**Background**

We are a small workshop that makes learning kits and sells them through school suppliers and hobby shops. Dealers ask for a simple first robot that makes a class laugh. We want a kit for a small wooden robot with two motor-driven wheels, which hobbles along instead of rolling smoothly. Pupils of ten and up build it with a teacher. It is a cheap product, and we expect to sell about 200 a year.

**Goals**

- It hobbles forward on a smooth, level table at 1.5 m a minute or more. Its body rises at least 10 mm over the wheels at each step, and it never falls over.
- Pupils can rebuild it to a second gait with the same pieces.
- It has a face that reads from across a table.
- It runs on 3 V from ordinary throwaway cells, for four hours on a set. The cells change without tools.
- One switch on top starts and stops it.

**Constraints**

- Standing, it fits in a 120 mm cube. It weighs at most 150 g with cells.
- It bears 15 N on the switch and 50 N pressed down on its top.
- If a wheel is held, the motor and wiring must not overheat. A pin laid across the battery's outside must not short it.
- Pupils need only their hands and white glue. The workshop does any hot work and cutting first.
- Electrical parts must be types that hobby shops stock, so that dealers can replace them.
- It is used indoors and dry, and stored on sunny shelves at up to 50 °C.

## Design

**What a hobble asks for**

The body has to go up and down once a step, and something has to carry it forward while it is up. At the 150 g limit it weighs 1.47 N. It needs a broad foot to stand on between steps, and its centre of mass must stay inside that foot when it tilts.

Legs with a walking linkage would do it, but every link adds pivots that pupils must line up. Wheels on their centres only roll. I take two discs fixed off centre on one shaft. For part of each turn they reach below the base, lift it and carry it on. Then they rise and set it down.

**Discs, ring and tipping**

The shaft is 15 mm above the floor. A 35 mm disc held 11 mm off its centre reaches 17.5 + 11 = 28.5 mm, so it lifts the shaft 13.5 mm. On the other side it reaches only 6.5 mm, so the base comes fully down. Both discs point the same way, and the robot leans back on the rear edge of its base.

The base is a 90 mm ring round a five-pointed star. The discs run outside it, with 3.5 mm between ring and disc, so the ring stays whole. Discs inside the ring would need slots through the foot.

At full lift the body tilts about 18 degrees. The centre of mass is about 47 mm up and 35 mm in front of the rear edge. Tilted, 35 cos 18.5° − 47 sin 18.5° leaves 18 mm before it tips.

**One motor, standing up**

The discs first touch 10.7 mm in front of the shaft, where they carry 35/(45 + 10.7) of the weight. At 150 g that is 0.92 N, or 9.9 N mm on that lever. The dragging ring adds about 3 N mm.

A yellow TT gearmotor with a shaft at both ends gives 1.2 mN m × 48 × 0.7 = 40 N mm at stall on a full 3 V. Behind the cells and a fuse it still gives 27 N mm. It turns at 4,800/48 = 100 rpm free, and about 80 walking. The 120:1 version would turn at 40 rpm, too slow at about 30 mm a step. A second gearmotor adds 30 g to a 125 g robot, which breaks the mass limit, and would not stay in step.

Lying down, the gearmotor would put the front and rear plates over 60 mm apart. Upright, it fits a pocket of 19.2 by 22.8 mm, and the plates that box it in also make the tower. The gearbox has a 5 mm lug on its lower end that would reach 1 mm below the floor. The workshop cuts it to a 0.5 mm stub, which clears the base by 0.5 mm.

**A tower cut from one sheet**

All the flat pieces are 3 mm MDF, cut by laser. At 200 sets a year no punch or mould pays for itself. MDF is cheap and even in thickness, which push fits need. The laser asks only that every feature goes straight through.

Two side plates stand in the base and take the gearbox's collars in 7.6 mm holes. The face and rear plates slide down into hooked ears on the side plates. A hat ties both stems together at the top and holds the switch.

Slots have 0.2 mm of play, and small round nibs pinch what enters them. A pair of nibs takes up 0.3 mm. This is meant to hold the pieces square without glue. White glue in the base joints and cross-laps would shut the gearmotor in for good, and dealers must be able to replace it. So every joint stays dry: the hat lifts off for the wiring, and the plates pull apart.

**Pressing on the top**

A 50 N push in the middle of the hat puts 25 N on each stem. Beside the switch window the hat sees 50 × 25.8/4 = 322 N mm on a width of 21.7 mm, or 10 MPa. The face's load has to pass round the mouth. At the mouth's high corner, 7.1 mm out from the stem, the wood above is 4.8 mm deep, and 12.5 × 7.1/2 = 44 N mm there gives about 4 MPa. MDF bends at roughly 25 to 30 MPa before it breaks.

The front brim is worse. It is 8.6 mm ahead of the front stem, so 50 N there puts 67 N on the face and pulls up on the rear stem with 17 N. With a crossbar as low as the rear plate's, the corner over the mouth would have 2.8 mm of wood and see about 31 MPa, more than MDF bears. The face plate's crossbar therefore stands 2 mm higher, which brings this down to 31 × (2.8/4.8)² = 11 MPa. The face's two ledges, each under 0.9 by 3 mm of the hat, see 67/(2 × 0.9 × 3) = 12 MPa. Whether they bear that, and whether the dry hat and a rear plate without glue hold against the 17 N, has to be tested.

**Legs that push on**

Each disc needs a leg from the shaft's end to beyond the ring. At 400 a year these are printed, lying down, in PETG. PLA would creep and lose its grip on a warm shelf.

The leg's socket drives on the shaft's two flats. Eight short ribs, 0.2 mm tight, grip its round sides and crush to suit each shaft. An oblong peg carries the disc. Turning one leg half a turn on the flats puts the discs in opposite phase, and the robot limps from side to side.

**Cells, switch and fuse**

Walking draws about 0.3 A. Two AA alkaline cells of some 2 Ah last over six hours; AAA cells hold about half, and fall short of four. The AA holder stands on the rear ears, stuck to the rear plate with two foam pads and open to the rear. Lying on the base behind the tower, it would reach 46 mm back, past the edge the robot tilts on.

A held disc draws 3/(2.73 + 0.3 + 0.7) = 0.80 A. A resettable fuse that holds 0.4 A and trips at 0.8 A sits on the rocker switch's middle terminal. It can't guard the holder's own rivets, so I choose a holder whose rivet tails lie 0.3 mm below its end faces.

The loop is three wires and five soldered joints. No wire crosses a moving joint, and the slack behind the left eye lets the hat lift 30 mm.

**Putting it together**

The workshop trims the lug, snaps the switch into the hat, solders the loop and runs the motor to prove its direction. Pupils slip the side plates over the shaft and press them into the base. The rear and face plates follow, then the pads and holder, and the hat. Each disc goes on its leg, and each leg on the shaft with the far end held, so that the gears take no thrust. Eyes and cells come last. Hat, legs and cells come off again. With hat and legs off, the plates pull apart, and a dealer can trim and solder in a new gearmotor.

**Check against the brief**

- Size: met, 109 by 90 by 101 mm.
- Mass: met, about 125 g with cells by estimate.
- Lift of 10 mm: met, 13.5 mm.
- 1.5 m a minute: to be tested. About 30 mm × 80 rpm gives 2.4 m, but the bare rims slip when the ring drags hardest.
- Not falling: met at rest with the discs in step, with 18 mm to spare at the rear; in the second gait and in motion, to be tested.
- Second gait: to be tested. Crushed ribs may grip less after a refit.
- Face: two eyes of 18 and 20 mm at 40 mm centres and a slanted mouth; to be tried on a class.
- 3 V: met, two 1.5 V cells in series. Four hours: to be tested, about six expected.
- Cell change without tools: met, they snap out of the holder's open side at a 24 mm finger gap.
- Switch on top, 15 N: met with the robot standing on its base, at 10 × 15/50 = 3 MPa in the hat and 1.4 MPa on the ledges; in mid-stride, to be tested.
- 50 N on top: in the middle the hat and face bear it, at 10 and 4 MPa, but the ledges, at 25/(2 × 0.9 × 3) = 5 MPa, are still to be proved. At the front brim the wood over the mouth bears it, at 11 MPa, and so does the hat beside its front slot, at 50 × 8.6/(23 × 3²/6) = 12 MPa; the ledges and the pull on the rear stem are to be tested. At the sides and the rear edge, where the hat can rock on its 1 mm ledges, to be tested. Pressed in mid-stride, when the legs carry part of it, to be tested.
- Held wheel: missed. The current only just reaches the fuse's trip point, and part-used cells may not reach it. The fuse must trip below the current that a held motor can bear, which has to be measured; such a fuse may also cut out while walking.
- Pin across the battery: met for a straight pin across the holder's ends; across its open side, to be tested.
- Hands and glue only: to be tested. Pressing on a leg may take 35 to 75 N, a lot for a ten-year-old.
- Stocked electrical parts: met for the gearmotor, switch and cells; to be checked for the fuse and for a holder with sunk rivets. Replacing them: to be tested for the gearmotor. The dry plates pull apart to free it, but whether the nibs alone hold them in use has to be tested.
- 50 °C storage: to be tested, for the grip of legs and nibs and for the adhesive of pads and eyes.
- Cost: not costed yet; parts, cutting, printing and soldering have to be priced before release.

The model that follows doesn't have the lower-trip fuse yet. No kit should be sold until it is in, and until the fuse, the crossbar and the dry joints are tested.

design.py (build123d, millimetres) builds the pieces and their assembly, and ends with product, the parts list, where each made piece names the folder of its shop programs. Its other words: bodies: what moves as one, the first standing still; joins: how the copies of a body hold; joints: a tree, each at 0 in the pose drawn; holds_by: the pair that keeps a setting, or hand, or load; stops: copies that meet at the end of a range; couples: gears, screws, belts and cables; rolls: how it runs on the floor; cables: drawn only; order: each copy with the way it comes from, and how far; show: about six seconds of the product at work; along: threaded on before the wire is fixed; wobbles: wheels off centre; in_place: wound, tied or threaded where it sits; yearly: how many are made in a year; spec: the ratings, loads, sizes and flows of such a product; drives: what moves each axis. Part 1 of 2:

FILE: design.py
"""A slot-together MDF robot that hobbles along on two off-centre discs, turned by one TT gearmotor."""

import math

from build123d import *


# Sheet and its joints
SHEET = 3
PLAY = 0.2  # of every slot and socket round what enters it
NIB_R, CRUSH = 1, 0.15  # nibs stand this far into each side of a tongue: 0.3 of grip, 0.1 with both parts 0.1 off size
NIB_BACK = NIB_R - CRUSH
LEAD_IN = 0.4  # chamfer on tabs, stems, notches, pegs and shaft ends

# TT gearmotor, outside; heights count from its output axis
BOX_WIDTH, BOX_DEPTH = 18.8, 22.4
BOX_BELOW, BOX_ABOVE = 11, 26
BOX_CORNER, BOX_EDGE = 4.5, 0.6
NECK_WIDTH, NECK_TOP = 17.4, 37.4
HOOK_WIDTH, HOOK_LOW, HOOK_HIGH, HOOK_OUT, HOOK_NOSE = 4.4, 30.6, 34.6, 2.6, 1.2
SHAFT_D, SHAFT_FLATS, SHAFT_LENGTH, FLAT_LENGTH = 5.4, 3.7, 37, 7.5
COLLAR_D, COLLAR_OUT = 7.2, 1
STUD_D, STUD_OUT = 4, 2
LUG_THICK, LUG_WIDTH, LUG_STUB = 2.5, 5, 0.5  # what the flush cutter leaves of the 5 long end lug; it clears the base by 0.5
CROSS_HOLE, CROSS_PITCH, CROSS_HEIGHT = 3, 17.5, 20.5
STRAP_WIDTH, STRAP_THICK, STRAP_END_THICK, STRAP_BEND, STRAP_LOW = 10, 0.9, 1.3, 3, 28.6
STRAP_EYE_WIDTH, STRAP_EYE_HIGH = 4.8, 5

# TT gearmotor, inside: 32/8 x 36/9 x 27/18 x 30/15 = 48:1
MODULE, PRESSURE_ANGLE, BACKLASH, SHIFT = 0.5, 20, 0.08, 0.35
ADDENDUM, DEDENDUM = 0.9 * MODULE, 1.25 * MODULE
PINION_TEETH, CROWN_TEETH = 8, 32
CROWN_PINION_TEETH, SECOND_TEETH = 9, 36
SECOND_PINION_TEETH, THIRD_TEETH = 18, 27
THIRD_PINION_TEETH, OUTPUT_TEETH = 15, 30
PIN_HEIGHT = MODULE * (THIRD_PINION_TEETH + OUTPUT_TEETH) / 2
PIN_D, PIN_LENGTH = 2, 18
RUNNING = 0.1  # play of bores and end faces in the gearbox
CASE_WALL = 1.2
ROOM = BOX_WIDTH / 2 - CASE_WALL
CROWN_BACK, CROWN_FACE, CROWN_RIM, CROWN_HUB, CROWN_COLLAR, CROWN_BACKLASH = -4, 1, 8.4, 4, 6, 0.28
SECOND_AT, THIRD_AT, OUTPUT_AT, GEAR_FACE = -0.6, 2.8, 5.4, 2.2  # along the shaft
SCREW_D, SCREW_LENGTH, SCREW_HEAD, SCREW_HEAD_HIGH, SCREW_HEIGHT, SCREW_SEAT = 2, 12, 3.2, 1.3, 23.9, 6

# 130-size motor; heights count from the can's front face
CAN_D, CAN_FLATS, CAN_LENGTH, CAN_WALL = 20, 15.2, 19.6, 0.5
CAP_LENGTH, CAP_EDGE, CAP_WALL, CAP_ROOF, CAP_BOSS_D, CAP_BOSS_HIGH = 5.4, 2.4, 1, 1.4, 7, 1.6
MOTOR_LENGTH = CAN_LENGTH + CAP_LENGTH
KEY_WIDTH, KEY_DEPTH, KEY_PITCH = 1.2, 1.4, 3.2  # tongues of the cap, in notches of the can's rim beside each crimp
NOSE_D, NOSE_LENGTH, BUSH_D = 6, 1.6, 5
SPINDLE_D, SPINDLE_BORE, SPINDLE_OUT, SPINDLE_LENGTH = 2, 2.05, 9.5, 37.5
PINION_BORE, PINION_LENGTH = 1.97, 5  # pressed on the spindle
CORE_D, CORE_LOW, CORE_LENGTH, CORE_HUB, SLEEVE_D = 12.8, 5, 9, 4, 3
POLES, POLE_WIDTH, SHOE_THICK, SHOE_GAP = 3, 1.8, 1, 1.8
COIL_IN, COIL_OUT, COIL_THICK = 2.1, 4.7, 1.5
MAGNET_BORE, MAGNET_WIDTH, MAGNET_LOW, MAGNET_LENGTH = 13.6, 11.5, 3, 13
COMMUTATOR_D, COMMUTATOR_LOW, COMMUTATOR_LENGTH, COMMUTATOR_SLIT = 3.6, 17.5, 6, 0.25
TAB_SIDE, TAB_HEIGHT, TAB_OUT, TAB_WIDTH, TAB_THICK, TAB_HOLE = 6, 21.4, 10.2, 1.8, 0.2, 1

# Tower; heights count from the floor
POCKET_WIDTH, POCKET_DEPTH = BOX_WIDTH + 2 * PLAY, BOX_DEPTH + 2 * PLAY
SHAFT_HEIGHT = 15
STEM_WIDTH, STEM_TOP = 11, 101
BAR_WIDTH, BAR_LOW, BAR_TOP = 44.6, 26.5, 41
EAR_LOW, EAR_TOP, EAR_OUT = 21.5, 31, 3.2  # the rear ears are like the front ones
LAP_HEIGHT = 28.5  # where the notches of the cross-laps meet
SIDE_TAB, REAR_TAB, TAB_CLEAR = 18, 7, 0.4  # the tabs in the base: their lengths, and how far above the floor they end
LEDGE_OUT, LEDGE_HIGH = 1, 1.4  # on both stems, under the hat; they take the push on the switch
SHAFT_OPENING = COLLAR_D + 2 * PLAY
STUD_OPENING = STUD_D + 3 * PLAY
SIDE_AT = POCKET_WIDTH / 2 + SHEET / 2
STEM_AT = POCKET_DEPTH / 2 + SHEET / 2
BACK = POCKET_DEPTH / 2 + SHEET

# Face
EYE_PITCH, EYE_HEIGHT, PAD_D = 40, 78.5, 20
EYE_BAR_LOW, EYE_BAR_TOP = 71.3, 81.3
FACE_BAR_TOP = 43  # 2 above the rear plate's crossbar: the wood over the mouth takes a push on the front brim
MOUTH_AT, MOUTH_WIDTH, MOUTH_DEPTH, MOUTH_CORNER, MOUTH_SLANT = (0.6, 35.9), 24.4, 5.7, 3.6, 11
KEYHOLE_WIDTH, KEYHOLE_HIGH, KEYHOLE_SHOWS = 4, 3, 0.6
SMALL_EYE, LARGE_EYE = 18, 20
EYE_BACK, EYE_FLANGE, EYE_FILM, EYE_WALL, EYE_CROWN = 0.6, 0.9, 0.25, 1.6, 2.2
PUPIL_SHARE, PUPIL_THICK = 0.59, 0.4

# Base
RING_D, RIM = 90, 4.5
POINTS, STAR_INNER, POINT_WIDTH, STAR_TURN = 5, 20, 8, 15

# Hat
HAT_TOP = 96.5
BRIM_WIDTH, BRIM_DEPTH, BRIM_END, BRIM_AT = 38, 31, 13.5, -6
TAIL_WIDTH, TAIL_END = 30, 19.5

# Extensions and discs
SOCKET_AT = 13
SOCKET_DEPTH = SHAFT_LENGTH / 2 - SOCKET_AT  # all of the shaft that stands clear of the side plate
SOCKET_D, SOCKET_FLATS = SHAFT_D + 2 * PLAY, SHAFT_FLATS + PLAY
RIB_GRIP = 0.2  # on the shaft's diameter; the ribs crush, and so take up the scatter of print and shaft
RIB_SIDE, RIB_R, RIB_ANGLE = 1.2, 0.1, 35  # V ribs, one either side of each crown
RIB_AT, RIB_LENGTH, RIB_PITCH = 0.6, 1.1, 3.3  # two rings of them along the socket: two beads long, so that they print, and yield before the walls do
PEG_NIB_PITCH = 2.4
BLOCK_LENGTH, BLOCK_HIGH, BLOCK_THICK, BLOCK_EDGE, BLOCK_END = 10.5, 8.4, 6.6, 0.8, 0.4
WAIST_LENGTH, WAIST_HIGH, WAIST_THICK, WAIST_EDGE, RAMP = 14.5, 6.2, 5.6, 0.4, 1.2
PEG_LENGTH, PEG_HIGH, PEG_THICK = 6, 4.2, 3
SHOULDER = 2 * BLOCK_LENGTH + WAIST_LENGTH
DISC_D, DISC_HOLE, THROW = 35, 4, 11
CRANK_ANGLE = 13.5  # the discs' centres stand in front of the shaft and this far above it

# KCD11 rocker switch; heights count from the panel's face
WINDOW_LENGTH, WINDOW_WIDTH = 13.5, 8.5
BEZEL_LENGTH, BEZEL_WIDTH, BEZEL_HIGH, BEZEL_EDGE = 15, 10.5, 1.8, 0.9
SWITCH_LENGTH, SWITCH_WIDTH, SWITCH_DEPTH = 11.6, 8.3, 9
CLIP_WIDTH, CLIP_THICK, CLIP_ROOT, BARB = 4, 0.45, 1.5, 0.35
ROCKER_R, ROCKER_WIDTH, ROCKER_PEAK, ROCKER_DIP, ROCKER_HEEL, ROCKER_TILT = 5.3, 7, 3, 2.4, 1, 15
PIVOT_D, PIVOT_HEIGHT = 1.6, 0.5
TERMINAL_PITCH, TERMINAL_WIDTH, TERMINAL_THICK, TERMINAL_LENGTH, TERMINAL_HOLE = 4.8, 3.6, 0.5, 5, 1.5

# Holder for two AA (IEC LR6) cells, bought with its leads
HOLDER_WIDTH, HOLDER_DEPTH, HOLDER_LENGTH, HOLDER_CORNER, HOLDER_BLEND = 32, 15, 58, 1.5, 4
FLOOR_HOLE, LEAD_WAY_HIGH, LEAD_WAY_WIDTH, LEAD_WAY_AT = 3, 1.6, 6.5, -8.8
HOLDER_FLOOR, HOLDER_END, LIP_GAP, GRIP_LENGTH, GRIP_DEPTH = 1.1, 1.5, 13.7, 24, 7
CELL_D, CELL_LENGTH, CELL_EDGE, PIP_D, PIP_HIGH = 14.3, 50.3, 0.4, 5.1, 1.2
CRADLE_D, CELL_PITCH = 14.6, 15.2
CELL_AT = HOLDER_FLOOR + CRADLE_D / 2
RIVET_D, RIVET_HEAD, RIVET_HIGH, RIVET_TAIL, RIVET_TAIL_HIGH, LINK_THICK = 2, 5, 0.7, 3.6, 0.4, 0.3
RIVET_SINK = 0.7  # the tails lie 0.3 under the end faces, so that a pin laid across touches neither pole
SPRING_WIRE, SPRING_EYE, SPRING_MOUTH, SPRING_TURNS, SPRING_PRESS = 0.6, 4, 9.5, 3.5, 0.3
TAPE_WIDTH, TAPE_LENGTH, TAPE_THICK, TAPE_LOW = 19, 21, 1, 56
BAR_TAPE_WIDTH, BAR_TAPE_LENGTH = 24, 9  # a second pad, wholly on the crossbar, against peeling when cells are pulled out
WIRE_D = 1.3

# Resettable fuse on the switch's middle terminal, in a heat-shrink sleeve; added against a jammed disc or a short
FUSE_D, FUSE_THICK, FUSE_EDGE, FUSE_HEIGHT = 7.4, 3, 1.4, 77.5
FUSE_PITCH, FUSE_WIRE, FUSE_LEAD, FUSE_LEAD_AT = 5.1, 0.5, 8.5, -1.1
SHRINK_WALL, SHRINK_NECK, SHRINK_TAPER, SHRINK_LENGTH = 0.3, 1.5, 2, 13
SHRINK_WIDTH = FUSE_D + WIRE_D + PLAY

ON_BASE = (Align.CENTER, Align.CENTER, Align.MIN)
UNDER = (Align.CENTER, Align.CENTER, Align.MAX)
STANDING = (Align.CENTER, Align.MIN)


def polar(radius, degrees):
    return radius * math.cos(math.radians(degrees)), radius * math.sin(math.radians(degrees))


def oval(length, width, end_radius):
    """A four-centre oval: two end arcs and two flank arcs, all tangent."""
    a, b = length / 2, width / 2
    end_centre = a - end_radius
    flank_radius = (end_centre**2 + b**2 - end_radius**2) / (2 * (b - end_radius))
    x, y = polar(end_radius, math.degrees(math.atan2(flank_radius - b, end_centre)))
    x += end_centre
    with BuildSketch() as shape:
        with BuildLine():
            for s in (1, -1):
                ThreePointArc((s * x, -y), (s * a, 0), (s * x, y))
                ThreePointArc((x, s * y), (0, s * b), (-x, s * y))
        make_face()
    return shape.sketch


def two_flats(diameter, across):
    """A circle with two flats that face along x."""
    with BuildSketch() as shape:
        Circle(diameter / 2)
        Rectangle(across, 2 * diameter, mode=Mode.INTERSECT)
    return shape.sketch


# ---------------------------------------------------------------- laser-cut MDF


def nibbed_slot(gripped, across, nibs_at=(0,)):
    """An opening with play round a tongue, which pairs of crush nibs grip along x."""
    with BuildSketch() as slot:
        Rectangle(gripped + PLAY, across + PLAY)
        with Locations(*[(s * (gripped / 2 + NIB_BACK), y) for s in (-1, 1) for y in nibs_at]):
            Circle(NIB_R, mode=Mode.SUBTRACT)
    return slot.sketch


def base_tab(length):
    """A tab with a lead-in, under a plate that stands on the base."""
    with BuildSketch() as tab:
        with Locations((0, TAB_CLEAR)):
            Rectangle(length, SHEET - TAB_CLEAR, align=STANDING)
        chamfer(tab.vertices().group_by(Axis.Y)[0], LEAD_IN)
    return tab.sketch


def star_window():
    """The opening between two points of the star, lying about +x."""
    radius = RING_D / 2 - RIM
    half = 180 / POINTS - math.degrees(math.asin(POINT_WIDTH / 2 / radius))
    with BuildSketch() as window:
        with BuildLine():
            Polyline(polar(radius, half), (STAR_INNER, 0), polar(radius, -half))
            ThreePointArc(polar(radius, -half), (radius, 0), polar(radius, half))
        make_face()
    return window.sketch


def make_base():
    window, side_slot, rear_slot = star_window(), nibbed_slot(SIDE_TAB, SHEET), nibbed_slot(REAR_TAB, SHEET)
    with BuildPart() as base:
        with BuildSketch():
            Circle(RING_D / 2)
            with PolarLocations(0, POINTS, start_angle=STAR_TURN - 90):
                add(window, mode=Mode.SUBTRACT)
            # Slots for the tabs of the side plates and the rear plate
            with GridLocations(2 * SIDE_AT, 0, 2, 1):
                add(side_slot, rotation=90, mode=Mode.SUBTRACT)
            with Locations((0, STEM_AT)):
                add(rear_slot, mode=Mode.SUBTRACT)
        extrude(amount=SHEET)
    return base.part


def make_side_plate():
    edge, hook, ear = POCKET_DEPTH / 2, BACK + PLAY, BACK + EAR_OUT
    tab = base_tab(SIDE_TAB)
    with BuildPart() as plate:
        with BuildSketch():
            with BuildLine():
                Polyline(
                    (0, SHEET), (edge, SHEET), (edge, EAR_LOW), (ear, EAR_LOW), (ear, EAR_TOP),
                    (hook + LEAD_IN, EAR_TOP), (hook, EAR_TOP - LEAD_IN), (hook, LAP_HEIGHT),
                    (edge, LAP_HEIGHT), (edge, BAR_TOP), (0, BAR_TOP),
                )
                mirror(about=Plane.YZ)
            make_face()
            add(tab)
            # A nib in each hook holds the crossbar against the plate's edge
            with Locations((0, LAP_HEIGHT + NIB_R)), GridLocations(2 * (BACK + NIB_BACK), 0, 2, 1):
                Circle(NIB_R)
            # Seat for the TT gearbox's 7.2 shaft collar, by which it lifts the frame, and relief for its stud
            with Locations((0, SHAFT_HEIGHT)):
                Circle(SHAFT_OPENING / 2, mode=Mode.SUBTRACT)
            with Locations((0, SHAFT_HEIGHT + PIN_HEIGHT)):
                Circle(STUD_OPENING / 2, mode=Mode.SUBTRACT)
        extrude(amount=SHEET)
    return plate.part


def cross():
    """Stem and notched crossbar, common to the face plate and the rear plate."""
    stem, bar = STEM_WIDTH / 2, BAR_WIDTH / 2
    near, far, seat = SIDE_AT - (SHEET + PLAY) / 2, SIDE_AT + (SHEET + PLAY) / 2, HAT_TOP - SHEET
    with BuildSketch() as shape:
        with BuildLine():
            Polyline(
                (0, SHEET), (stem, SHEET), (stem, BAR_LOW),
                (near - LEAD_IN, BAR_LOW), (near, BAR_LOW + LEAD_IN), (near, LAP_HEIGHT),
                (far, LAP_HEIGHT), (far, BAR_LOW + LEAD_IN), (far + LEAD_IN, BAR_LOW),
                (bar, BAR_LOW), (bar, BAR_TOP), (stem, BAR_TOP),
                (stem, seat - LEDGE_HIGH), (stem + LEDGE_OUT, seat), (stem, seat),
                (stem, STEM_TOP - LEAD_IN), (stem - LEAD_IN, STEM_TOP), (0, STEM_TOP),
            )
            mirror(about=Plane.YZ)
        make_face()
        # Two nibs in each notch grip the side plate
        with Locations((0, (BAR_LOW + LEAD_IN + LAP_HEIGHT) / 2)), GridLocations(2 * SIDE_AT, 0, 2, 1), GridLocations(SHEET + 2 * NIB_BACK, 0, 2, 1):
            Circle(NIB_R)
    return shape.sketch


def make_rear_plate():
    outline, tab = cross(), base_tab(REAR_TAB)
    with BuildPart() as plate:
        with BuildSketch():
            add(outline)
            add(tab)
        extrude(amount=SHEET, dir=(0, 0, 1))
    return plate.part


def make_face_plate():
    outline, lips = cross(), oval(MOUTH_WIDTH, 2 * MOUTH_DEPTH, MOUTH_CORNER)
    with BuildSketch() as mouth:
        add(lips)
        Rectangle(2 * MOUTH_WIDTH, MOUTH_WIDTH, align=STANDING, mode=Mode.SUBTRACT)
    with BuildPart() as plate:
        with BuildSketch():
            add(outline)
            with Locations((0, BAR_TOP)):
                Rectangle(BAR_WIDTH, FACE_BAR_TOP - BAR_TOP, align=STANDING)
            with Locations((0, EYE_BAR_LOW)):
                Rectangle(EYE_PITCH, EYE_BAR_TOP - EYE_BAR_LOW, align=STANDING)
            with Locations((-EYE_PITCH / 2, EYE_HEIGHT), (EYE_PITCH / 2, EYE_HEIGHT)):
                Circle(PAD_D / 2)
            with Locations(MOUTH_AT):
                add(mouth.sketch, rotation=MOUTH_SLANT, mode=Mode.SUBTRACT)
            with Locations((0, HAT_TOP + KEYHOLE_SHOWS - KEYHOLE_HIGH / 2)):
                Rectangle(KEYHOLE_WIDTH, KEYHOLE_HIGH, mode=Mode.SUBTRACT)
        extrude(amount=SHEET, dir=(0, 0, 1))
    return plate.part


def make_hat():
    brim, stem_slot = oval(BRIM_WIDTH, BRIM_DEPTH, BRIM_END), nibbed_slot(STEM_WIDTH, SHEET)
    with BuildPart() as hat:
        with BuildSketch():
            with Locations((0, BRIM_AT)):
                add(brim)
                Rectangle(TAIL_WIDTH, TAIL_END - BRIM_AT, align=STANDING)
            with GridLocations(0, 2 * STEM_AT, 1, 2):
                add(stem_slot, mode=Mode.SUBTRACT)
            # Panel cut-out of a KCD11 rocker switch
            Rectangle(WINDOW_LENGTH, WINDOW_WIDTH, mode=Mode.SUBTRACT)
        extrude(amount=SHEET, dir=(0, 0, 1))
    return hat.part


def make_disc():
    peg_hole = nibbed_slot(PEG_THICK, PEG_HIGH, (-PEG_NIB_PITCH / 2, PEG_NIB_PITCH / 2))
    with BuildPart() as disc:
        with BuildSketch():
            Circle(DISC_D / 2)
            Circle(DISC_HOLE / 2, mode=Mode.SUBTRACT)
            with Locations((0, THROW)):
                add(peg_hole, rotation=90, mode=Mode.SUBTRACT)
        extrude(amount=SHEET)
    return disc.part


# ---------------------------------------------------------------- printed


def crush_ribs():
    """A ring of four short ribs that grip and centre the round sides of the shaft."""
    x, y = polar((SHAFT_D - RIB_GRIP) / 2 + RIB_R, 90 - RIB_ANGLE)
    back = RIB_SIDE / 2 - RIB_R
    with BuildPart() as ribs:
        # Each has a level flank, so that it prints out from the wall, and a lead-in
        with BuildSketch(Plane.YZ), GridLocations(2 * (x + back), 2 * (y + back), 2, 2):
            RectangleRounded(RIB_SIDE, RIB_SIDE, RIB_R)
        extrude(amount=RIB_LENGTH)
        with Locations(Plane.YZ):
            Cone(SOCKET_D / 2, SOCKET_D / 2 - LEAD_IN, LEAD_IN, align=ON_BASE, mode=Mode.SUBTRACT)
    return ribs.part


def make_extension():
    socket, ribs = two_flats(SOCKET_D, SOCKET_FLATS), crush_ribs()
    mouth, throat = [two_flats(SHAFT_D + 2 * gap, SHAFT_FLATS + 2 * gap) for gap in (LEAD_IN, 0)]
    end = (BLOCK_THICK - 2 * BLOCK_END, BLOCK_HIGH - 2 * BLOCK_END, BLOCK_EDGE)
    block, waist = (BLOCK_THICK, BLOCK_HIGH, BLOCK_EDGE), (WAIST_THICK, WAIST_HIGH, WAIST_EDGE)
    half = [(0, end), (BLOCK_END, block), (BLOCK_LENGTH - RAMP, block), (BLOCK_LENGTH, waist)]
    with BuildPart() as extension:
        for x, (thick, high, edge) in half + [(SHOULDER - x, size) for x, size in reversed(half)]:
            with BuildSketch(Plane.YZ.offset(x)) as section:
                Rectangle(thick, high)
                chamfer(section.vertices(), edge)
        loft(ruled=True)
        with Locations((SHOULDER, 0, 0)):
            Box(PEG_LENGTH, PEG_THICK, PEG_HIGH, align=(Align.MIN, Align.CENTER, Align.CENTER))
        chamfer(extension.faces().sort_by(Axis.X)[-1].edges(), LEAD_IN)
        # Socket for the TT gearmotor's shaft, 5.4 with flats of 3.7: its flats drive, and the shaft's tip stops on its floor
        extrude(Plane.YZ * socket, amount=SOCKET_DEPTH, mode=Mode.SUBTRACT)
        loft([Plane.YZ * mouth, Plane.YZ.offset(LEAD_IN) * throat], mode=Mode.SUBTRACT)
        with Locations((RIB_AT, 0, 0), (RIB_AT + RIB_PITCH, 0, 0)):
            add(ribs)
    return extension.part


# ---------------------------------------------------------------- bought: TT gearmotor


def gear_case(side):
    """The half of the gear case on that side of the seam, about the output axis."""
    neck, motor_seat = two_flats(BOX_DEPTH, NECK_WIDTH), two_flats(CAN_D, CAN_FLATS)
    wall, face = BOX_DEPTH / 2 - CASE_WALL, NECK_WIDTH / 2
    with BuildPart() as case:
        with Locations((0, 0, -BOX_BELOW)):
            Box(BOX_WIDTH, BOX_DEPTH, BOX_BELOW + BOX_ABOVE, align=ON_BASE)
        fillet(case.edges().filter_by(Axis.X).group_by(Axis.Z)[0], BOX_CORNER)
        fillet([e for e in case.faces().filter_by(Axis.X).edges() if e.center().Z < BOX_ABOVE - BOX_EDGE], BOX_EDGE)
        extrude(Plane.XY.offset(BOX_ABOVE) * neck, amount=NECK_TOP - BOX_ABOVE)
        with BuildSketch(Plane.XZ):
            Polygon((face, HOOK_LOW), (face + HOOK_OUT - HOOK_NOSE, HOOK_LOW), (face + HOOK_OUT, HOOK_LOW + HOOK_NOSE),
                    (face + HOOK_OUT, HOOK_HIGH - HOOK_NOSE), (face, HOOK_HIGH), align=None)
            mirror(about=Plane.YZ)
        extrude(amount=HOOK_WIDTH / 2, both=True)
        with Locations((0, 0, -BOX_BELOW)):
            Box(LUG_THICK, LUG_WIDTH, LUG_STUB, align=UNDER)
        with BuildSketch(Plane.YZ):
            Circle(COLLAR_D / 2)
        extrude(amount=BOX_WIDTH / 2 + COLLAR_OUT, both=True)
        with BuildSketch(Plane.YZ), Locations((0, PIN_HEIGHT)):
            Circle(STUD_D / 2)
        extrude(amount=BOX_WIDTH / 2 + STUD_OUT)
        # Room for the gears, and the motor's seat
        with BuildSketch(Plane.YZ):
            with Locations((0, PIN_HEIGHT / 2)):
                SlotCenterToCenter(PIN_HEIGHT, 2 * wall, rotation=90)
            Rectangle(2 * NOSE_D, BOX_ABOVE - NOSE_LENGTH, align=STANDING)
        extrude(amount=ROOM, both=True, mode=Mode.SUBTRACT)
        extrude(Plane.XY.offset(BOX_ABOVE) * motor_seat, amount=NECK_TOP, mode=Mode.SUBTRACT)
        with Locations((0, 0, BOX_ABOVE)):
            Cylinder(NOSE_D / 2, NOSE_LENGTH, align=UNDER, mode=Mode.SUBTRACT)
        # Shaft bearings, cross holes and the seats of the gear pin
        with BuildSketch(Plane.YZ):
            Circle((SHAFT_D + RUNNING) / 2)
            with Locations((-CROSS_PITCH / 2, CROSS_HEIGHT), (CROSS_PITCH / 2, CROSS_HEIGHT)):
                Circle(CROSS_HOLE / 2)
        extrude(amount=BOX_WIDTH, both=True, mode=Mode.SUBTRACT)
        with Locations((0, 0, PIN_HEIGHT)):
            Cylinder(PIN_D / 2, PIN_LENGTH, rotation=(0, 90, 0), mode=Mode.SUBTRACT)
        with Locations(*SCREW_PLACES):
            Cylinder(SCREW_D / 2, SCREW_LENGTH + SCREW_D / 2, align=UNDER, mode=Mode.SUBTRACT)
            Cylinder(SCREW_HEAD / 2 + RUNNING, BOX_WIDTH, align=ON_BASE, mode=Mode.SUBTRACT)
        split(bisect_by=Plane.YZ, keep=Keep.TOP if side > 0 else Keep.BOTTOM)
    return case.part


def make_right_case():
    return gear_case(1)


def make_left_case():
    return gear_case(-1)


def make_case_screw():
    with BuildPart() as screw:
        Cylinder(SCREW_HEAD / 2, SCREW_HEAD_HIGH, align=ON_BASE)
        fillet(screw.edges().sort_by(Axis.Z)[-1], SCREW_HEAD_HIGH / 2)
        Cylinder(SCREW_D / 2, SCREW_LENGTH, align=UNDER)
        with Locations((0, 0, SCREW_HEAD_HIGH)), PolarLocations(0, 2, angular_range=180):
            Box(SCREW_D, SCREW_D / 5, SCREW_HEAD_HIGH, mode=Mode.SUBTRACT)
    return screw.part


def make_gear_pin():
    with BuildPart() as pin:
        Cylinder(PIN_D / 2, PIN_LENGTH)
    return pin.part


def spur(teeth, shift=0.0, turn=0.0):
    """An involute gear's outline, with a tooth at the angle turn."""
    pitch, alpha = MODULE * teeth / 2, math.radians(PRESSURE_ANGLE)
    base, tip, root = pitch * math.cos(alpha), pitch + ADDENDUM + MODULE * shift, pitch - DEDENDUM + MODULE * shift
    thick = MODULE * (math.pi / 2 + 2 * shift * math.tan(alpha)) - BACKLASH / 2

    def half(radius):
        angle = math.acos(min(base / radius, 1))
        return math.degrees(thick / (2 * pitch) + math.tan(alpha) - alpha - math.tan(angle) + angle)

    start = max(base, root)
    flank = (start, (2 * start + tip) / 3, tip)
    with BuildSketch() as gear:
        with BuildLine():
            for k in range(teeth):
                at = turn + 360 * k / teeth
                for s in (-1, 1):
                    ThreePointArc(*[polar(r, at + s * half(r)) for r in flank])
                    if root < base:
                        Line(polar(root, at + s * half(root)), polar(base, at + s * half(base)))
                Line(polar(tip, at - half(tip)), polar(tip, at + half(tip)))
                Line(polar(root, at + half(root)), polar(root, at + 360 / teeth - half(root)))
        make_face()
    return gear.sketch


def make_pinion():
    teeth = spur(PINION_TEETH, SHIFT)
    with BuildPart() as pinion:
        extrude(teeth, amount=PINION_LENGTH, dir=(0, 0, 1))
        Hole(PINION_BORE / 2)
    return pinion.part


def make_crown_gear():
    teeth = spur(CROWN_PINION_TEETH, SHIFT)
    datum = -MODULE * (PINION_TEETH / 2 + SHIFT)
    root, tip = datum - DEDENDUM, datum + ADDENDUM
    slope, thick = math.tan(math.radians(PRESSURE_ANGLE)), MODULE * math.pi / 2 - CROWN_BACKLASH
    foot, top = thick / 2 + (datum - root) * slope, thick / 2 - (tip - datum) * slope
    with BuildPart() as tooth:
        with BuildSketch(Plane.YZ.offset(CROWN_RIM - RUNNING)):
            Polygon((-foot, root), (foot, root), (top, tip), (-top, tip), align=None)
        extrude(amount=-CROWN_FACE)
    with BuildPart() as gear:
        with BuildSketch(Plane.XZ):
            Polygon((0, RUNNING - ROOM), (CROWN_HUB / 2, RUNNING - ROOM), (CROWN_HUB / 2, CROWN_BACK), (CROWN_RIM, CROWN_BACK), (CROWN_RIM, root),
                    (CROWN_COLLAR / 2, root), (CROWN_COLLAR / 2, SECOND_AT - RUNNING), (0, SECOND_AT - RUNNING), align=None)
        revolve(axis=Axis.Z)
        with PolarLocations(0, CROWN_TEETH, start_angle=180 / CROWN_TEETH):
            add(tooth.part)
        extrude(Plane.XY.offset(SECOND_AT - RUNNING) * teeth, amount=THIRD_AT - SECOND_AT, dir=(0, 0, 1))
        Hole((PIN_D + RUNNING) / 2)
    return gear.part


def compound_gear(wheel, pinion, start, end, bore):
    with BuildPart() as gear:
        extrude(Plane.XY.offset(start) * wheel, amount=GEAR_FACE, dir=(0, 0, 1))
        extrude(Plane.XY.offset(start + GEAR_FACE) * pinion, amount=end - start - GEAR_FACE, dir=(0, 0, 1))
        Hole((bore + RUNNING) / 2)
    return gear.part


def make_second_gear():
    wheel = spur(SECOND_TEETH, -SHIFT, 180 / SECOND_TEETH)
    pinion = spur(SECOND_PINION_TEETH, 0, 180 / SECOND_PINION_TEETH)
    return compound_gear(wheel, pinion, SECOND_AT, OUTPUT_AT - RUNNING, SHAFT_D)


def make_third_gear():
    return compound_gear(spur(THIRD_TEETH), spur(THIRD_PINION_TEETH), THIRD_AT, ROOM - RUNNING, PIN_D)


def make_output_shaft():
    teeth = spur(OUTPUT_TEETH, 0, 180 / OUTPUT_TEETH + CRANK_ANGLE)
    with BuildPart() as shaft:
        Cylinder(SHAFT_D / 2, SHAFT_LENGTH)
        chamfer(shaft.edges().filter_by(GeomType.CIRCLE), LEAD_IN)
        with Locations((0, 0, (SHAFT_LENGTH - FLAT_LENGTH) / 2), (0, 0, (FLAT_LENGTH - SHAFT_LENGTH) / 2)):
            with GridLocations(0, SHAFT_FLATS + SHAFT_D, 1, 2):
                Box(SHAFT_D, SHAFT_D, FLAT_LENGTH, mode=Mode.SUBTRACT)
        extrude(Plane.XY.offset(OUTPUT_AT) * teeth, amount=ROOM - RUNNING - OUTPUT_AT, dir=(0, 0, 1))
    return shaft.part


def cap_keys():
    """The four places in the can's rim that the end cap's tongues fill."""
    with BuildSketch(Plane.XY.offset(CAN_LENGTH)) as keys:
        with GridLocations(KEY_PITCH, 0, 2, 1):
            Rectangle(KEY_WIDTH, CAN_D)
        Circle(CAN_D / 2 - CAN_WALL, mode=Mode.SUBTRACT)
    return keys.sketch


def make_can():
    outside, inside = two_flats(CAN_D, CAN_FLATS), two_flats(CAN_D - 2 * CAN_WALL, CAN_FLATS - 2 * CAN_WALL)
    keys = cap_keys()
    with BuildPart() as can:
        extrude(outside, amount=CAN_LENGTH)
        Cylinder(NOSE_D / 2, NOSE_LENGTH, align=UNDER)
        extrude(Plane.XY.offset(CAN_WALL) * inside, amount=CAN_LENGTH, mode=Mode.SUBTRACT)
        with Locations((0, 0, CAN_WALL)):
            Cylinder(BUSH_D / 2, NOSE_LENGTH, align=UNDER, mode=Mode.SUBTRACT)
        Hole(SPINDLE_D / 2 + CAN_WALL)
        extrude(keys, amount=KEY_DEPTH, dir=(0, 0, -1), mode=Mode.SUBTRACT)
    return can.part


def make_bush():
    with BuildPart() as bush:
        Cylinder(BUSH_D / 2, NOSE_LENGTH, align=UNDER)
        Hole(SPINDLE_BORE / 2)
    return bush.part


def make_magnet():
    with BuildPart() as magnet:
        with BuildSketch():
            Circle(CAN_D / 2 - CAN_WALL)
            Circle(MAGNET_BORE / 2, mode=Mode.SUBTRACT)
            Rectangle(MAGNET_WIDTH, CAN_D, align=STANDING, mode=Mode.INTERSECT)
        extrude(amount=MAGNET_LENGTH)
    return magnet.part


def make_rotor():
    with BuildPart() as rotor:
        with BuildSketch(Plane.XY.offset(CORE_LOW)):
            Circle(CORE_D / 2)
            Circle(CORE_D / 2 - SHOE_THICK, mode=Mode.SUBTRACT)
            with PolarLocations(CORE_D / 2, POLES, start_angle=180 / POLES):
                Rectangle(CORE_D / 2, SHOE_GAP, mode=Mode.SUBTRACT)
            Circle(CORE_HUB / 2)
            with PolarLocations(0, POLES):
                Rectangle((CORE_D - SHOE_THICK) / 2, POLE_WIDTH, align=(Align.MIN, Align.CENTER))
        extrude(amount=CORE_LENGTH)
        with Locations((0, 0, -SPINDLE_OUT)):
            Cylinder(SPINDLE_D / 2, SPINDLE_LENGTH, align=ON_BASE)
        # Thrust sleeve, which runs against the bush
        with Locations((0, 0, CAN_WALL + RUNNING)):
            Cylinder(SLEEVE_D / 2, CORE_LOW, align=ON_BASE)
    return rotor.part


def make_coil():
    with BuildPart() as coil:
        with BuildSketch(Plane.YZ.offset(COIL_IN)), Locations((0, CORE_LOW + CORE_LENGTH / 2)):
            RectangleRounded(POLE_WIDTH + 2 * COIL_THICK, CORE_LENGTH + 2 * COIL_THICK, COIL_THICK)
            Rectangle(POLE_WIDTH, CORE_LENGTH, mode=Mode.SUBTRACT)
        extrude(amount=COIL_OUT - COIL_IN)
    return coil.part


def make_commutator():
    with BuildPart() as commutator:
        with BuildSketch():
            Circle(COMMUTATOR_D / 2)
            Circle(SPINDLE_D / 2, mode=Mode.SUBTRACT)
            with PolarLocations(COMMUTATOR_D / 2, POLES):
                Rectangle(2 * COMMUTATOR_SLIT, COMMUTATOR_SLIT, mode=Mode.SUBTRACT)
        extrude(amount=COMMUTATOR_LENGTH)
    return commutator.part


def make_brush():
    """A leaf that lies on the commutator; its outer end is the motor's solder tab."""
    root, touch = CAN_FLATS / 2 - 2 * CAP_WALL, COMMUTATOR_D / 2
    path = [(-TAB_OUT, TAB_SIDE - TAB_THICK / 2), (-root, TAB_SIDE - TAB_THICK / 2), (-touch, touch), (touch, touch)]
    with BuildPart() as brush:
        with BuildSketch():
            Polygon(*path, *[(x, y + TAB_THICK) for x, y in reversed(path)], align=None)
        extrude(amount=TAB_WIDTH / 2, both=True)
        with Locations((TAB_WIDTH / 2 - TAB_OUT, TAB_SIDE, 0)):
            Cylinder(TAB_HOLE / 2, 2 * TAB_THICK, rotation=(90, 0, 0), mode=Mode.SUBTRACT)
    return brush.part


def make_end_cap():
    outside, inside = two_flats(CAN_D, CAN_FLATS), two_flats(CAN_D - 2 * CAP_WALL, CAN_FLATS - 2 * CAP_WALL)
    brush, keys = make_brush(), cap_keys()
    with BuildPart() as cap:
        with BuildSketch(Plane.XZ.offset(-CAN_D / 2)) as crown, Locations((0, CAN_LENGTH)):
            Rectangle(CAN_FLATS, CAP_LENGTH, align=STANDING)
            fillet(crown.vertices().group_by(Axis.Y)[-1], CAP_EDGE)
        extrude(amount=CAN_D)
        extrude(keys, amount=KEY_DEPTH, dir=(0, 0, -1))
        extrude(outside, amount=MOTOR_LENGTH, mode=Mode.INTERSECT)
        extrude(Plane.XY.offset(CAN_LENGTH) * inside, amount=CAP_LENGTH - CAP_ROOF, mode=Mode.SUBTRACT)
        with Locations((0, 0, MOTOR_LENGTH)):
            Cylinder(CAP_BOSS_D / 2, CAP_BOSS_HIGH, align=ON_BASE)
            Hole(SPINDLE_BORE / 2)
        # Grooves for the crimps that hold it on the can, and the brushes' seats
        with Locations((0, 0, CAN_LENGTH + CAP_WALL)), GridLocations(0, CAN_D, 1, 2):
            Box(2 * CAP_WALL, CAP_WALL, CAP_LENGTH, align=ON_BASE, mode=Mode.SUBTRACT)
        with Locations(*BRUSH_PLACES):
            add(brush, mode=Mode.SUBTRACT)
    return cap.part


def make_strap():
    top, face = BOX_ABOVE + MOTOR_LENGTH, NECK_WIDTH / 2
    with BuildPart() as strap:
        with BuildSketch(Plane.XZ) as bow:
            with Locations((0, STRAP_LOW)):
                Rectangle(2 * (face + STRAP_THICK), top + STRAP_THICK - STRAP_LOW, align=STANDING)
                fillet(bow.vertices().group_by(Axis.Y)[-1], STRAP_BEND + STRAP_THICK)
                Rectangle(2 * (face + STRAP_END_THICK), NECK_TOP - STRAP_LOW, align=STANDING)
        extrude(amount=STRAP_WIDTH / 2, both=True)
        with BuildSketch(Plane.XZ) as inside:
            Rectangle(2 * face, top, align=STANDING)
            fillet(inside.vertices().group_by(Axis.Y)[-1], STRAP_BEND)
        extrude(amount=STRAP_WIDTH, both=True, mode=Mode.SUBTRACT)
        with Locations((0, 0, HOOK_LOW)):
            Box(2 * BOX_WIDTH, STRAP_EYE_WIDTH, STRAP_EYE_HIGH, align=ON_BASE, mode=Mode.SUBTRACT)
        with Locations((0, 0, top)):
            Cylinder(CAP_BOSS_D / 2 + RUNNING, 4 * STRAP_THICK, mode=Mode.SUBTRACT)
    return strap.part


# ---------------------------------------------------------------- bought: switch


def make_switch_body():
    wall, window = SWITCH_LENGTH / 2, WINDOW_LENGTH / 2
    heel = math.sqrt(ROCKER_R**2 - ROCKER_HEEL**2)
    floor = PIVOT_HEIGHT - heel * math.sin(math.radians(ROCKER_TILT)) - ROCKER_HEEL * math.cos(math.radians(ROCKER_TILT))
    with BuildPart() as body:
        Box(BEZEL_LENGTH, BEZEL_WIDTH, BEZEL_HIGH, align=ON_BASE)
        chamfer(body.edges().filter_by(Axis.Y).group_by(Axis.Z)[-1], BEZEL_EDGE)
        Box(SWITCH_LENGTH, SWITCH_WIDTH, SWITCH_DEPTH, align=UNDER)
        # Two spring clips with barbs under the hat
        with BuildSketch(Plane.XZ):
            Polygon((wall, -SWITCH_DEPTH), (wall + CLIP_THICK / 2, -SWITCH_DEPTH), (window + BARB, -SHEET), (window, -SHEET), (window, -SHEET / 2),
                    (window - CLIP_THICK, -SHEET / 2), (window - CLIP_THICK, -SHEET - 2 * CLIP_THICK), (wall, CLIP_ROOT - SWITCH_DEPTH), align=None)
            mirror(about=Plane.YZ)
        extrude(amount=CLIP_WIDTH / 2, both=True)
        with Locations((0, 0, floor)):
            Box(2 * (ROCKER_R + RUNNING), ROCKER_WIDTH + 2 * RUNNING, SWITCH_DEPTH, align=ON_BASE, mode=Mode.SUBTRACT)
        with Locations((0, 0, PIVOT_HEIGHT)):
            Cylinder((PIVOT_D + RUNNING) / 2, SWITCH_WIDTH + 2 * RUNNING, rotation=(90, 0, 0), mode=Mode.SUBTRACT)
    return body.part


def make_rocker():
    peak, heel = math.sqrt(ROCKER_R**2 - ROCKER_PEAK**2), math.sqrt(ROCKER_R**2 - ROCKER_HEEL**2)
    with BuildPart() as rocker:
        with BuildSketch(Plane.XZ):
            with BuildLine():
                ThreePointArc((-peak, ROCKER_PEAK), (0, ROCKER_DIP), (peak, ROCKER_PEAK))
                for s in (-1, 1):
                    ThreePointArc((s * peak, ROCKER_PEAK), (s * ROCKER_R, 0), (s * heel, -ROCKER_HEEL))
                Line((-heel, -ROCKER_HEEL), (heel, -ROCKER_HEEL))
            make_face()
        extrude(amount=ROCKER_WIDTH / 2, both=True)
        Cylinder(PIVOT_D / 2, SWITCH_WIDTH, rotation=(90, 0, 0))
    return rocker.part


def make_switch_terminal():
    with BuildPart() as terminal:
        Box(TERMINAL_THICK, TERMINAL_WIDTH, TERMINAL_LENGTH, align=UNDER)
        chamfer(terminal.edges().filter_by(Axis.X).group_by(Axis.Z)[0], 2 * LEAD_IN)
        with Locations((0, 0, TERMINAL_WIDTH / 2 - TERMINAL_LENGTH)):
            Cylinder(TERMINAL_HOLE / 2, 2 * TERMINAL_THICK, rotation=(0, 90, 0), mode=Mode.SUBTRACT)
    return terminal.part


# ---------------------------------------------------------------- bought: holder, cells, fuse, tape, eyes


def make_holder():
    with BuildPart() as holder:
        # A trough with well-rounded edges between two squarer end walls
        with BuildSketch() as trough:
            Rectangle(HOLDER_WIDTH, HOLDER_DEPTH, align=STANDING)
            fillet(trough.vertices().group_by(Axis.Y)[0], HOLDER_BLEND)
            fillet(trough.vertices().group_by(Axis.Y)[-1], HOLDER_CORNER)
        extrude(amount=HOLDER_LENGTH)
        with BuildSketch(Plane.XY, Plane.XY.offset(HOLDER_LENGTH - HOLDER_END)), Locations((0, HOLDER_DEPTH / 2)):
            RectangleRounded(HOLDER_WIDTH, HOLDER_DEPTH, HOLDER_CORNER)
        extrude(amount=HOLDER_END)
        # Two cradles, open to the rear between lips that the cells snap past
        with BuildSketch(Plane.XY.offset(HOLDER_END)):
            with Locations((0, CELL_AT)), GridLocations(CELL_PITCH, 0, 2, 1):
                Circle(CRADLE_D / 2)
                Rectangle(LIP_GAP, HOLDER_DEPTH, align=STANDING)
        extrude(amount=HOLDER_LENGTH - 2 * HOLDER_END, mode=Mode.SUBTRACT)
        # Finger gap across the walls
        with Locations((0, HOLDER_DEPTH, HOLDER_LENGTH / 2)):
            Box(HOLDER_WIDTH, 2 * GRIP_DEPTH, GRIP_LENGTH, mode=Mode.SUBTRACT)
        # Mounting holes in the floor, unused
        with Locations((0, 0, HOLDER_LENGTH / 2)), GridLocations(CELL_PITCH, 0, 2, 1):
            Cylinder(FLOOR_HOLE / 2, CELL_AT, rotation=(90, 0, 0), mode=Mode.SUBTRACT)
        # The leads' way from the two upper studs, under the end wall and out through the floor
        with BuildSketch(Plane.XY.offset(HOLDER_LENGTH - HOLDER_END)):
            with Locations((0, HOLDER_FLOOR)):
                Rectangle(CELL_PITCH, CRADLE_D / 2, align=STANDING)
            with Locations((LEAD_WAY_AT, 0)):
                Rectangle(LEAD_WAY_WIDTH, CELL_AT, align=STANDING)
        extrude(amount=-LEAD_WAY_HIGH, mode=Mode.SUBTRACT)
        # Counterbored rivet holes, and the recess of the strip that puts the cells in series
        with Locations(Pos(0, CELL_AT, 0) * Rot(180, 0, 0), Pos(0, CELL_AT, HOLDER_LENGTH)), GridLocations(CELL_PITCH, 0, 2, 1):
            CounterBoreHole(RIVET_D / 2, RIVET_TAIL / 2 + PLAY, RIVET_SINK, HOLDER_END)
        with BuildSketch(Plane.XY.offset(HOLDER_END)), Locations((0, CELL_AT)):
            SlotCenterToCenter(CELL_PITCH, RIVET_HEAD)
        extrude(amount=-LINK_THICK, mode=Mode.SUBTRACT)
    return holder.part


def make_contact_link():
    with BuildPart() as link:
        with BuildSketch():
            SlotCenterToCenter(CELL_PITCH, RIVET_HEAD)
            with GridLocations(CELL_PITCH, 0, 2, 1):
                Circle(RIVET_D / 2, mode=Mode.SUBTRACT)
        extrude(amount=-LINK_THICK)
    return link.part


def make_contact_stud():
    """Riveted through an end wall; its head is the contact, and at the top it carries a lead."""
    with BuildPart() as stud:
        Cylinder(RIVET_HEAD / 2, RIVET_HIGH, align=ON_BASE)
        Cylinder(RIVET_D / 2, HOLDER_END - RIVET_SINK, align=UNDER)
        with Locations((0, 0, RIVET_SINK - HOLDER_END)):
            Cylinder(RIVET_TAIL / 2, RIVET_TAIL_HIGH, align=UNDER)
    return stud.part


def make_contact_spring():
    """A conical coil that stands on a stud's head and presses on a cell's minus end."""
    # Drawn just into the cell; as sold it stands about 5 longer and is riveted under the stud
    fitted = HOLDER_LENGTH - 2 * (HOLDER_END + RIVET_HIGH) - CELL_LENGTH
    rise = fitted + SPRING_PRESS - SPRING_WIRE
    taper = math.degrees(math.atan((SPRING_MOUTH - SPRING_EYE) / 2 / rise))
    with BuildPart() as spring:
        with BuildLine():
            coil = Helix(rise / SPRING_TURNS, rise, SPRING_EYE / 2, center=(0, 0, SPRING_WIRE / 2), cone_angle=taper)
        with BuildSketch(Plane(coil @ 0, z_dir=coil % 0)):
            Circle(SPRING_WIRE / 2)
        sweep(is_frenet=True)
    return spring.part


def make_cell():
    with BuildPart() as cell:
        Cylinder(CELL_D / 2, CELL_LENGTH - PIP_HIGH, align=ON_BASE)
        chamfer(cell.edges().filter_by(GeomType.CIRCLE), CELL_EDGE)
        Cylinder(PIP_D / 2, CELL_LENGTH, align=ON_BASE)
    return cell.part


def make_fuse():
    with BuildPart() as fuse:
        Cylinder(FUSE_D / 2, FUSE_THICK, rotation=(0, 90, 0))
        fillet(fuse.edges().filter_by(GeomType.CIRCLE), FUSE_EDGE)
        with GridLocations(0, FUSE_PITCH, 1, 2):
            Cylinder(FUSE_WIRE / 2, FUSE_LEAD, align=ON_BASE, mode=Mode.SUBTRACT)
    return fuse.part


def make_fuse_lead():
    with BuildPart() as lead:
        Cylinder(FUSE_WIRE / 2, FUSE_LEAD, align=ON_BASE)
    return lead.part


def make_fuse_sleeve():
    """As shrunk: it binds the red lead to the fuse, and both to the switch's terminal, and covers their joints."""
    rows = [(0, FUSE_THICK), (FUSE_D, FUSE_THICK), (FUSE_D + SHRINK_TAPER, SHRINK_NECK), (SHRINK_LENGTH, SHRINK_NECK)]
    with BuildPart() as sleeve:
        for wall, mode in ((SHRINK_WALL, Mode.ADD), (0, Mode.SUBTRACT)):
            for z, thick in rows:
                with BuildSketch(Plane.XY.offset(z)):
                    SlotOverall(SHRINK_WIDTH + 2 * wall, thick + 2 * wall, rotation=90)
            loft(ruled=True, mode=mode)
    return sleeve.part


def make_foam_tape(width, length):
    with BuildPart() as tape:
        Box(width, TAPE_THICK, length, align=(Align.CENTER, Align.MIN, Align.MIN))
    return tape.part


def make_eye_back(diameter):
    with BuildPart() as back:
        Cylinder(diameter / 2, EYE_BACK, align=ON_BASE)
    return back.part


def make_eye_dome(diameter):
    rim, wall, top = diameter / 2, diameter / 2 - EYE_FLANGE, EYE_WALL + EYE_CROWN
    with BuildPart() as dome:
        with BuildSketch(Plane.XZ):
            with BuildLine():
                Polyline((wall - EYE_FILM, EYE_WALL), (wall - EYE_FILM, 0), (rim, 0), (rim, EYE_FILM), (wall, EYE_FILM), (wall, EYE_WALL + EYE_FILM / 2))
                TangentArc((0, top), (wall, EYE_WALL + EYE_FILM / 2), tangent=(1, 0))
                TangentArc((0, top - EYE_FILM), (wall - EYE_FILM, EYE_WALL), tangent=(1, 0))
                Line((0, top), (0, top - EYE_FILM))
            make_face()
        revolve(axis=Axis.Z)
    return dome.part


def make_pupil(diameter):
    with BuildPart() as pupil:
        Cylinder(PUPIL_SHARE * diameter / 2, PUPIL_THICK, align=ON_BASE)
    return pupil.part


def pupil_place(diameter):
    """A pupil lies at the bottom of its dome."""
    return Pos(0, -(diameter * (1 - PUPIL_SHARE) / 2 - EYE_FLANGE - EYE_FILM), EYE_BACK)


# ---------------------------------------------------------------- places

ALONG_X, UPRIGHT = Rot(0, 90, 0), Rot(90, 0, 0)
SCREW_PLACES = [Pos(SCREW_SEAT, s * CROSS_PITCH / 2, SCREW_HEIGHT) * ALONG_X for s in (-1, 1)]
BRUSH_PLACES = [Pos(0, 0, TAB_HEIGHT) * Rot(turn, 0, 0) for turn in (180, 0)]
GEARBOX = Pos(0, 0, SHAFT_HEIGHT)
GEAR_PIN = GEARBOX * Pos(0, 0, PIN_HEIGHT) * ALONG_X
MOTOR = GEARBOX * Pos(0, 0, BOX_ABOVE)
AXLE = GEARBOX * Rot(-CRANK_ANGLE, 0, 0)
AXLE_ENDS = [AXLE * Rot(0, turn, 0) * Pos(SOCKET_AT, 0, 0) for turn in (180, 0)]
SWITCH = Pos(0, 0, HAT_TOP)
HOLDER = Pos(0, BACK + TAPE_THICK, EAR_TOP)
FUSE_X, FUSE_Y = -(TERMINAL_THICK + FUSE_WIRE) / 2, FUSE_LEAD_AT + FUSE_PITCH / 2
FUSE = Pos(FUSE_X, FUSE_Y, FUSE_HEIGHT)
LEFT_EYE, RIGHT_EYE = [Pos(s * EYE_PITCH / 2, -BACK, EYE_HEIGHT) * UPRIGHT for s in (-1, 1)]


def contact(side, top):
    """The inner face of the holder's end wall, on one cell's axis, looking toward the cell."""
    return HOLDER * Pos(side * CELL_PITCH / 2, CELL_AT, HOLDER_LENGTH - HOLDER_END if top else HOLDER_END) * Rot(180 * top, 0, 0)

PLUS_ENDS, MINUS_ENDS = [contact(-1, False), contact(1, True)], [contact(-1, True), contact(1, False)]

if __name__ == "__main__":
    side_plate, disc, extension = make_side_plate(), make_disc(), make_extension()
    case_screw, magnet, coil, brush = make_case_screw(), make_magnet(), make_coil(), make_brush()
    terminal, stud, spring, cell = make_switch_terminal(), make_contact_stud(), make_contact_spring(), make_cell()
    fuse_lead = make_fuse_lead()
    assembly = Compound(children=[
        Location() * make_base(),  # Base-1
        *[Plane.YZ.offset(s * SIDE_AT - SHEET / 2).location * side_plate for s in (-1, 1)],  # Side plate
        Pos(0, SHEET - BACK, 0) * UPRIGHT * make_face_plate(),  # Face plate-1
        Pos(0, BACK, 0) * UPRIGHT * make_rear_plate(),  # Rear plate-1
        Pos(0, 0, HAT_TOP - SHEET) * make_hat(),  # Hat-1
        *[end * extension for end in AXLE_ENDS],  # Extension
        *[end * Pos(SHOULDER, -THROW, 0) * ALONG_X * disc for end in AXLE_ENDS],  # Disc
        GEARBOX * make_left_case(),  # Left case-1
        GEARBOX * make_right_case(),  # Right case-1
        *[GEARBOX * place * case_screw for place in SCREW_PLACES],  # Case screw
        GEAR_PIN * make_gear_pin(),  # Gear pin-1
        GEAR_PIN * make_crown_gear(),  # Crown gear-1
        GEARBOX * ALONG_X * make_second_gear(),  # Second gear-1
        GEAR_PIN * make_third_gear(),  # Third gear-1
        AXLE * ALONG_X * make_output_shaft(),  # Output shaft-1
        MOTOR * make_can(),  # Motor can-1
        MOTOR * Pos(0, 0, CAN_WALL) * make_bush(),  # Bush-1
        *[MOTOR * Pos(0, 0, MAGNET_LOW) * Rot(0, 0, turn) * magnet for turn in (0, 180)],  # Magnet
        MOTOR * make_rotor(),  # Rotor-1
        *[MOTOR * place * coil for place in PolarLocations(0, POLES)],  # Coil
        MOTOR * Pos(0, 0, COMMUTATOR_LOW) * make_commutator(),  # Commutator-1
        MOTOR * Pos(0, 0, -SPINDLE_OUT) * make_pinion(),  # Pinion-1
        MOTOR * make_end_cap(),  # End cap-1
        *[MOTOR * place * brush for place in BRUSH_PLACES],  # Brush
        GEARBOX * make_strap(),  # Strap-1
        SWITCH * make_switch_body(),  # Switch body-1
        SWITCH * Pos(0, 0, PIVOT_HEIGHT) * Rot(0, -ROCKER_TILT, 0) * make_rocker(),  # Rocker-1
        *[SWITCH * Pos(x, 0, -SWITCH_DEPTH) * terminal for x in (-TERMINAL_PITCH, 0)],  # Switch terminal
        Pos(0, BACK, TAPE_LOW) * make_foam_tape(TAPE_WIDTH, TAPE_LENGTH),  # Foam tape-1
        Pos(0, BACK, EAR_TOP) * make_foam_tape(BAR_TAPE_WIDTH, BAR_TAPE_LENGTH),  # Crossbar tape-1
        HOLDER * make_holder(),  # Battery holder-1
        HOLDER * Pos(0, CELL_AT, HOLDER_END) * make_contact_link(),  # Contact link-1
        *[end * stud for end in PLUS_ENDS + MINUS_ENDS],  # Contact stud
        *[end * Pos(0, 0, RIVET_HIGH) * spring for end in MINUS_ENDS],  # Contact spring
        *[end * Pos(0, 0, RIVET_HIGH + CELL_LENGTH) * Rot(180, 0, 0) * cell for end in PLUS_ENDS],  # Cell
        FUSE * make_fuse(),  # Fuse-1
        *[FUSE * Pos(0, s * FUSE_PITCH / 2, 0) * fuse_lead for s in (-1, 1)],  # Fuse lead
        FUSE * Pos(0, WIRE_D / 2, -FUSE_D / 2) * make_fuse_sleeve(),  # Fuse sleeve-1
        LEFT_EYE * make_eye_back(SMALL_EYE),  # Small eye back-1
        LEFT_EYE * pupil_place(SMALL_EYE) * make_pupil(SMALL_EYE),  # Small pupil-1
        LEFT_EYE * Pos(0, 0, EYE_BACK) * make_eye_dome(SMALL_EYE),  # Small eye dome-1
        RIGHT_EYE * make_eye_back(LARGE_EYE),  # Large eye back-1
        RIGHT_EYE * pupil_place(LARGE_EYE) * make_pupil(LARGE_EYE),  # Large pupil-1
        RIGHT_EYE * Pos(0, 0, EYE_BACK) * make_eye_dome(LARGE_EYE),  # Large eye dome-1
    ])

GEARMOTOR = "TT gearmotor 3-6 V 1.1 A, 130 motor with 48:1 gearbox and double shaft; end lug cut off flush before fitting"
ROCKER_SWITCH = "KCD11 rocker switch 10 x 15, on-off, 3 A"
BATTERY_HOLDER = "battery holder 2 x AA, 3 V, with red and black 150 mm leads"
PTC_FUSE = "resettable PTC fuse MF-R040, 0.4 A hold, 0.8 A trip"
# With 3 V at its tabs the motor runs free at 4800 rpm and stalls at 1.2 mN m; the gears pass on 70%. Behind the cells' 0.3 ohm and
# the fuse's 0.7 the stall falls to 0.8 A and 0.027 N m. Lifting the robot and dragging its ring takes 0.013 N m at most.
RATED_TORQUE, STALL_TORQUE, FREE_SPEED = 0.015, 0.04, 600
YELLOW, BLACK, WHITE = "#e8c81e plastic", "#1c1a20 plastic", "#f2f1ec plastic"


def cut(folder):
    return {"folder": folder, "material": "MDF", "finish": "MDF"}


def bought(unit, material, finish, grams, **words):
    return {"bought": unit, "material": material, "finish": finish, "grams": grams, **words}


def eye(size, diameter):
    unit = f"self-adhesive googly eye {diameter} mm"
    return {
        f"{size} eye back": bought(unit, "PS", WHITE, 0.2),
        f"{size} pupil": bought(unit, "PS", "#2b2b33 plastic", 0.05, rattles=True),
        f"{size} eye dome": bought(unit, "PET", "clear", 0.1),
    }


def free_hinge(name, height, axis):
    return {"name": name, "type": "hinge", "on": "frame", "moves": name, "at": [0, 0, height], "axis": axis}


def wire(colour, *points):
    return {"d": WIRE_D, "finish": f"{colour} plastic", "through": [["frame", list(at), list(way)] for at, way in points]}


STUD_Y = BACK + TAPE_THICK + CELL_AT
LEAD_Z = EAR_TOP + HOLDER_LENGTH - HOLDER_END - RIVET_HIGH
SHRINK_Y = FUSE_Y + (FUSE_D + WIRE_D) / 2
SPLICE = (FUSE_X, FUSE_Y + (FUSE_PITCH + FUSE_WIRE) / 2, FUSE_HEIGHT + FUSE_LEAD - WIRE_D)
TERMINAL_EYE = HAT_TOP - SWITCH_DEPTH - TERMINAL_LENGTH + TERMINAL_WIDTH / 2
TAB_X, TAB_TOP = TAB_WIDTH / 2 - TAB_OUT, SHAFT_HEIGHT + BOX_ABOVE + TAB_HEIGHT + TAB_WIDTH / 2

GEARMOTOR_COPIES = [
    "Left case-1", "Right case-1", "Case screw-1", "Case screw-2", "Gear pin-1", "Crown gear-1", "Second gear-1", "Third gear-1",
    "Output shaft-1", "Motor can-1", "Bush-1", "Magnet-1", "Magnet-2", "Rotor-1", "Coil-1", "Coil-2", "Coil-3", "Commutator-1",
    "Pinion-1", "End cap-1", "Brush-1", "Brush-2", "Strap-1",
]
FRAME_JOINTS = [("Rear plate-1", "Base-1"), *[(f"Side plate-{n}", plate) for n in (1, 2) for plate in ("Base-1", "Face plate-1", "Rear plate-1")]]
HOLDER_COPIES = ["Battery holder-1", "Contact link-1", *[f"Contact stud-{n}" for n in (1, 2, 3, 4)], "Contact spring-1", "Contact spring-2"]

product = {
    "name": "Walking robot kit",
    "yearly": 200,
    "pieces": {
        "Base": cut("base"),
        "Side plate": cut("side_plate"),
        "Face plate": cut("face_plate"),
        "Rear plate": cut("rear_plate"),
        "Hat": cut("hat"),
        "Disc": cut("disc"),
        "Extension": {"folder": "extension", "material": "PETG", "finish": "#6fdc8c plastic"},  # PLA would creep on the shaft
        "Left case": bought(GEARMOTOR, "ABS", YELLOW, 3.8),
        "Right case": bought(GEARMOTOR, "ABS", YELLOW, 3.8),
        "Case screw": bought(GEARMOTOR, "cold-heading steel C10C", "zinc steel", 0.35),
        "Gear pin": bought(GEARMOTOR, "steel C45", "steel", 0.45),
        "Crown gear": bought(GEARMOTOR, "acetal (POM)", WHITE, 0.55),
        "Second gear": bought(GEARMOTOR, "acetal (POM)", WHITE, 0.9),
        "Third gear": bought(GEARMOTOR, "acetal (POM)", WHITE, 0.6),
        "Output shaft": bought(GEARMOTOR, "acetal (POM)", WHITE, 1.7),
        "Motor can": bought(GEARMOTOR, "steel DC01", "zinc steel", 5.3),
        "Bush": bought(GEARMOTOR, "sintered bronze", "bronze", 0.2),
        "Magnet": bought(GEARMOTOR, "ferrite", "dark grey paint", 2.1),
        "Rotor": bought(GEARMOTOR, "electrical steel M400-50A", "steel", 4.9),
        "Coil": bought(GEARMOTOR, "copper", "copper", 0.6),
        "Commutator": bought(GEARMOTOR, "copper", "copper", 0.15),
        "Pinion": bought(GEARMOTOR, "acetal (POM)", WHITE, 0.1),
        "End cap": bought(GEARMOTOR, "PA6", BLACK, 0.7),
        "Brush": bought(GEARMOTOR, "phosphor bronze", "copper", 0.035),
        "Strap": bought(GEARMOTOR, "PVC", "clear", 0.6),
        "Switch body": bought(ROCKER_SWITCH, "PA6", BLACK, 1.2),
        "Rocker": bought(ROCKER_SWITCH, "PA6", BLACK, 0.3),
        "Switch terminal": bought(ROCKER_SWITCH, "brass C260", "brass", 0.065),
        "Foam tape": bought("double-sided foam tape pad 19 x 21 x 1", "foam", "white foam", 0.1),
        "Crossbar tape": bought("double-sided foam tape pad 24 x 9 x 1", "foam", "white foam", 0.05),
        "Battery holder": bought(BATTERY_HOLDER, "ABS", BLACK, 7),
        "Contact link": bought(BATTERY_HOLDER, "steel DC01", "nickel", 0.2),
        "Contact stud": bought(BATTERY_HOLDER, "brass C260", "nickel", 0.2),
        "Contact spring": bought(BATTERY_HOLDER, "spring steel", "nickel", 0.2, flexible=True),
        "Cell": {"bought": "CELL AA", "grams": 23},
        "Fuse": bought(PTC_FUSE, "epoxy", "#d9a520 plastic", 0.25),
        "Fuse lead": bought(PTC_FUSE, "copper", "tin", 0.01),
        "Fuse sleeve": bought("adhesive-lined heat-shrink sleeve 9.5 mm, 3:1, 125 C, 13 long", "polyolefin", BLACK, 0.1, flexible=True),
        **eye("Small", SMALL_EYE),
        **eye("Large", LARGE_EYE),
    },
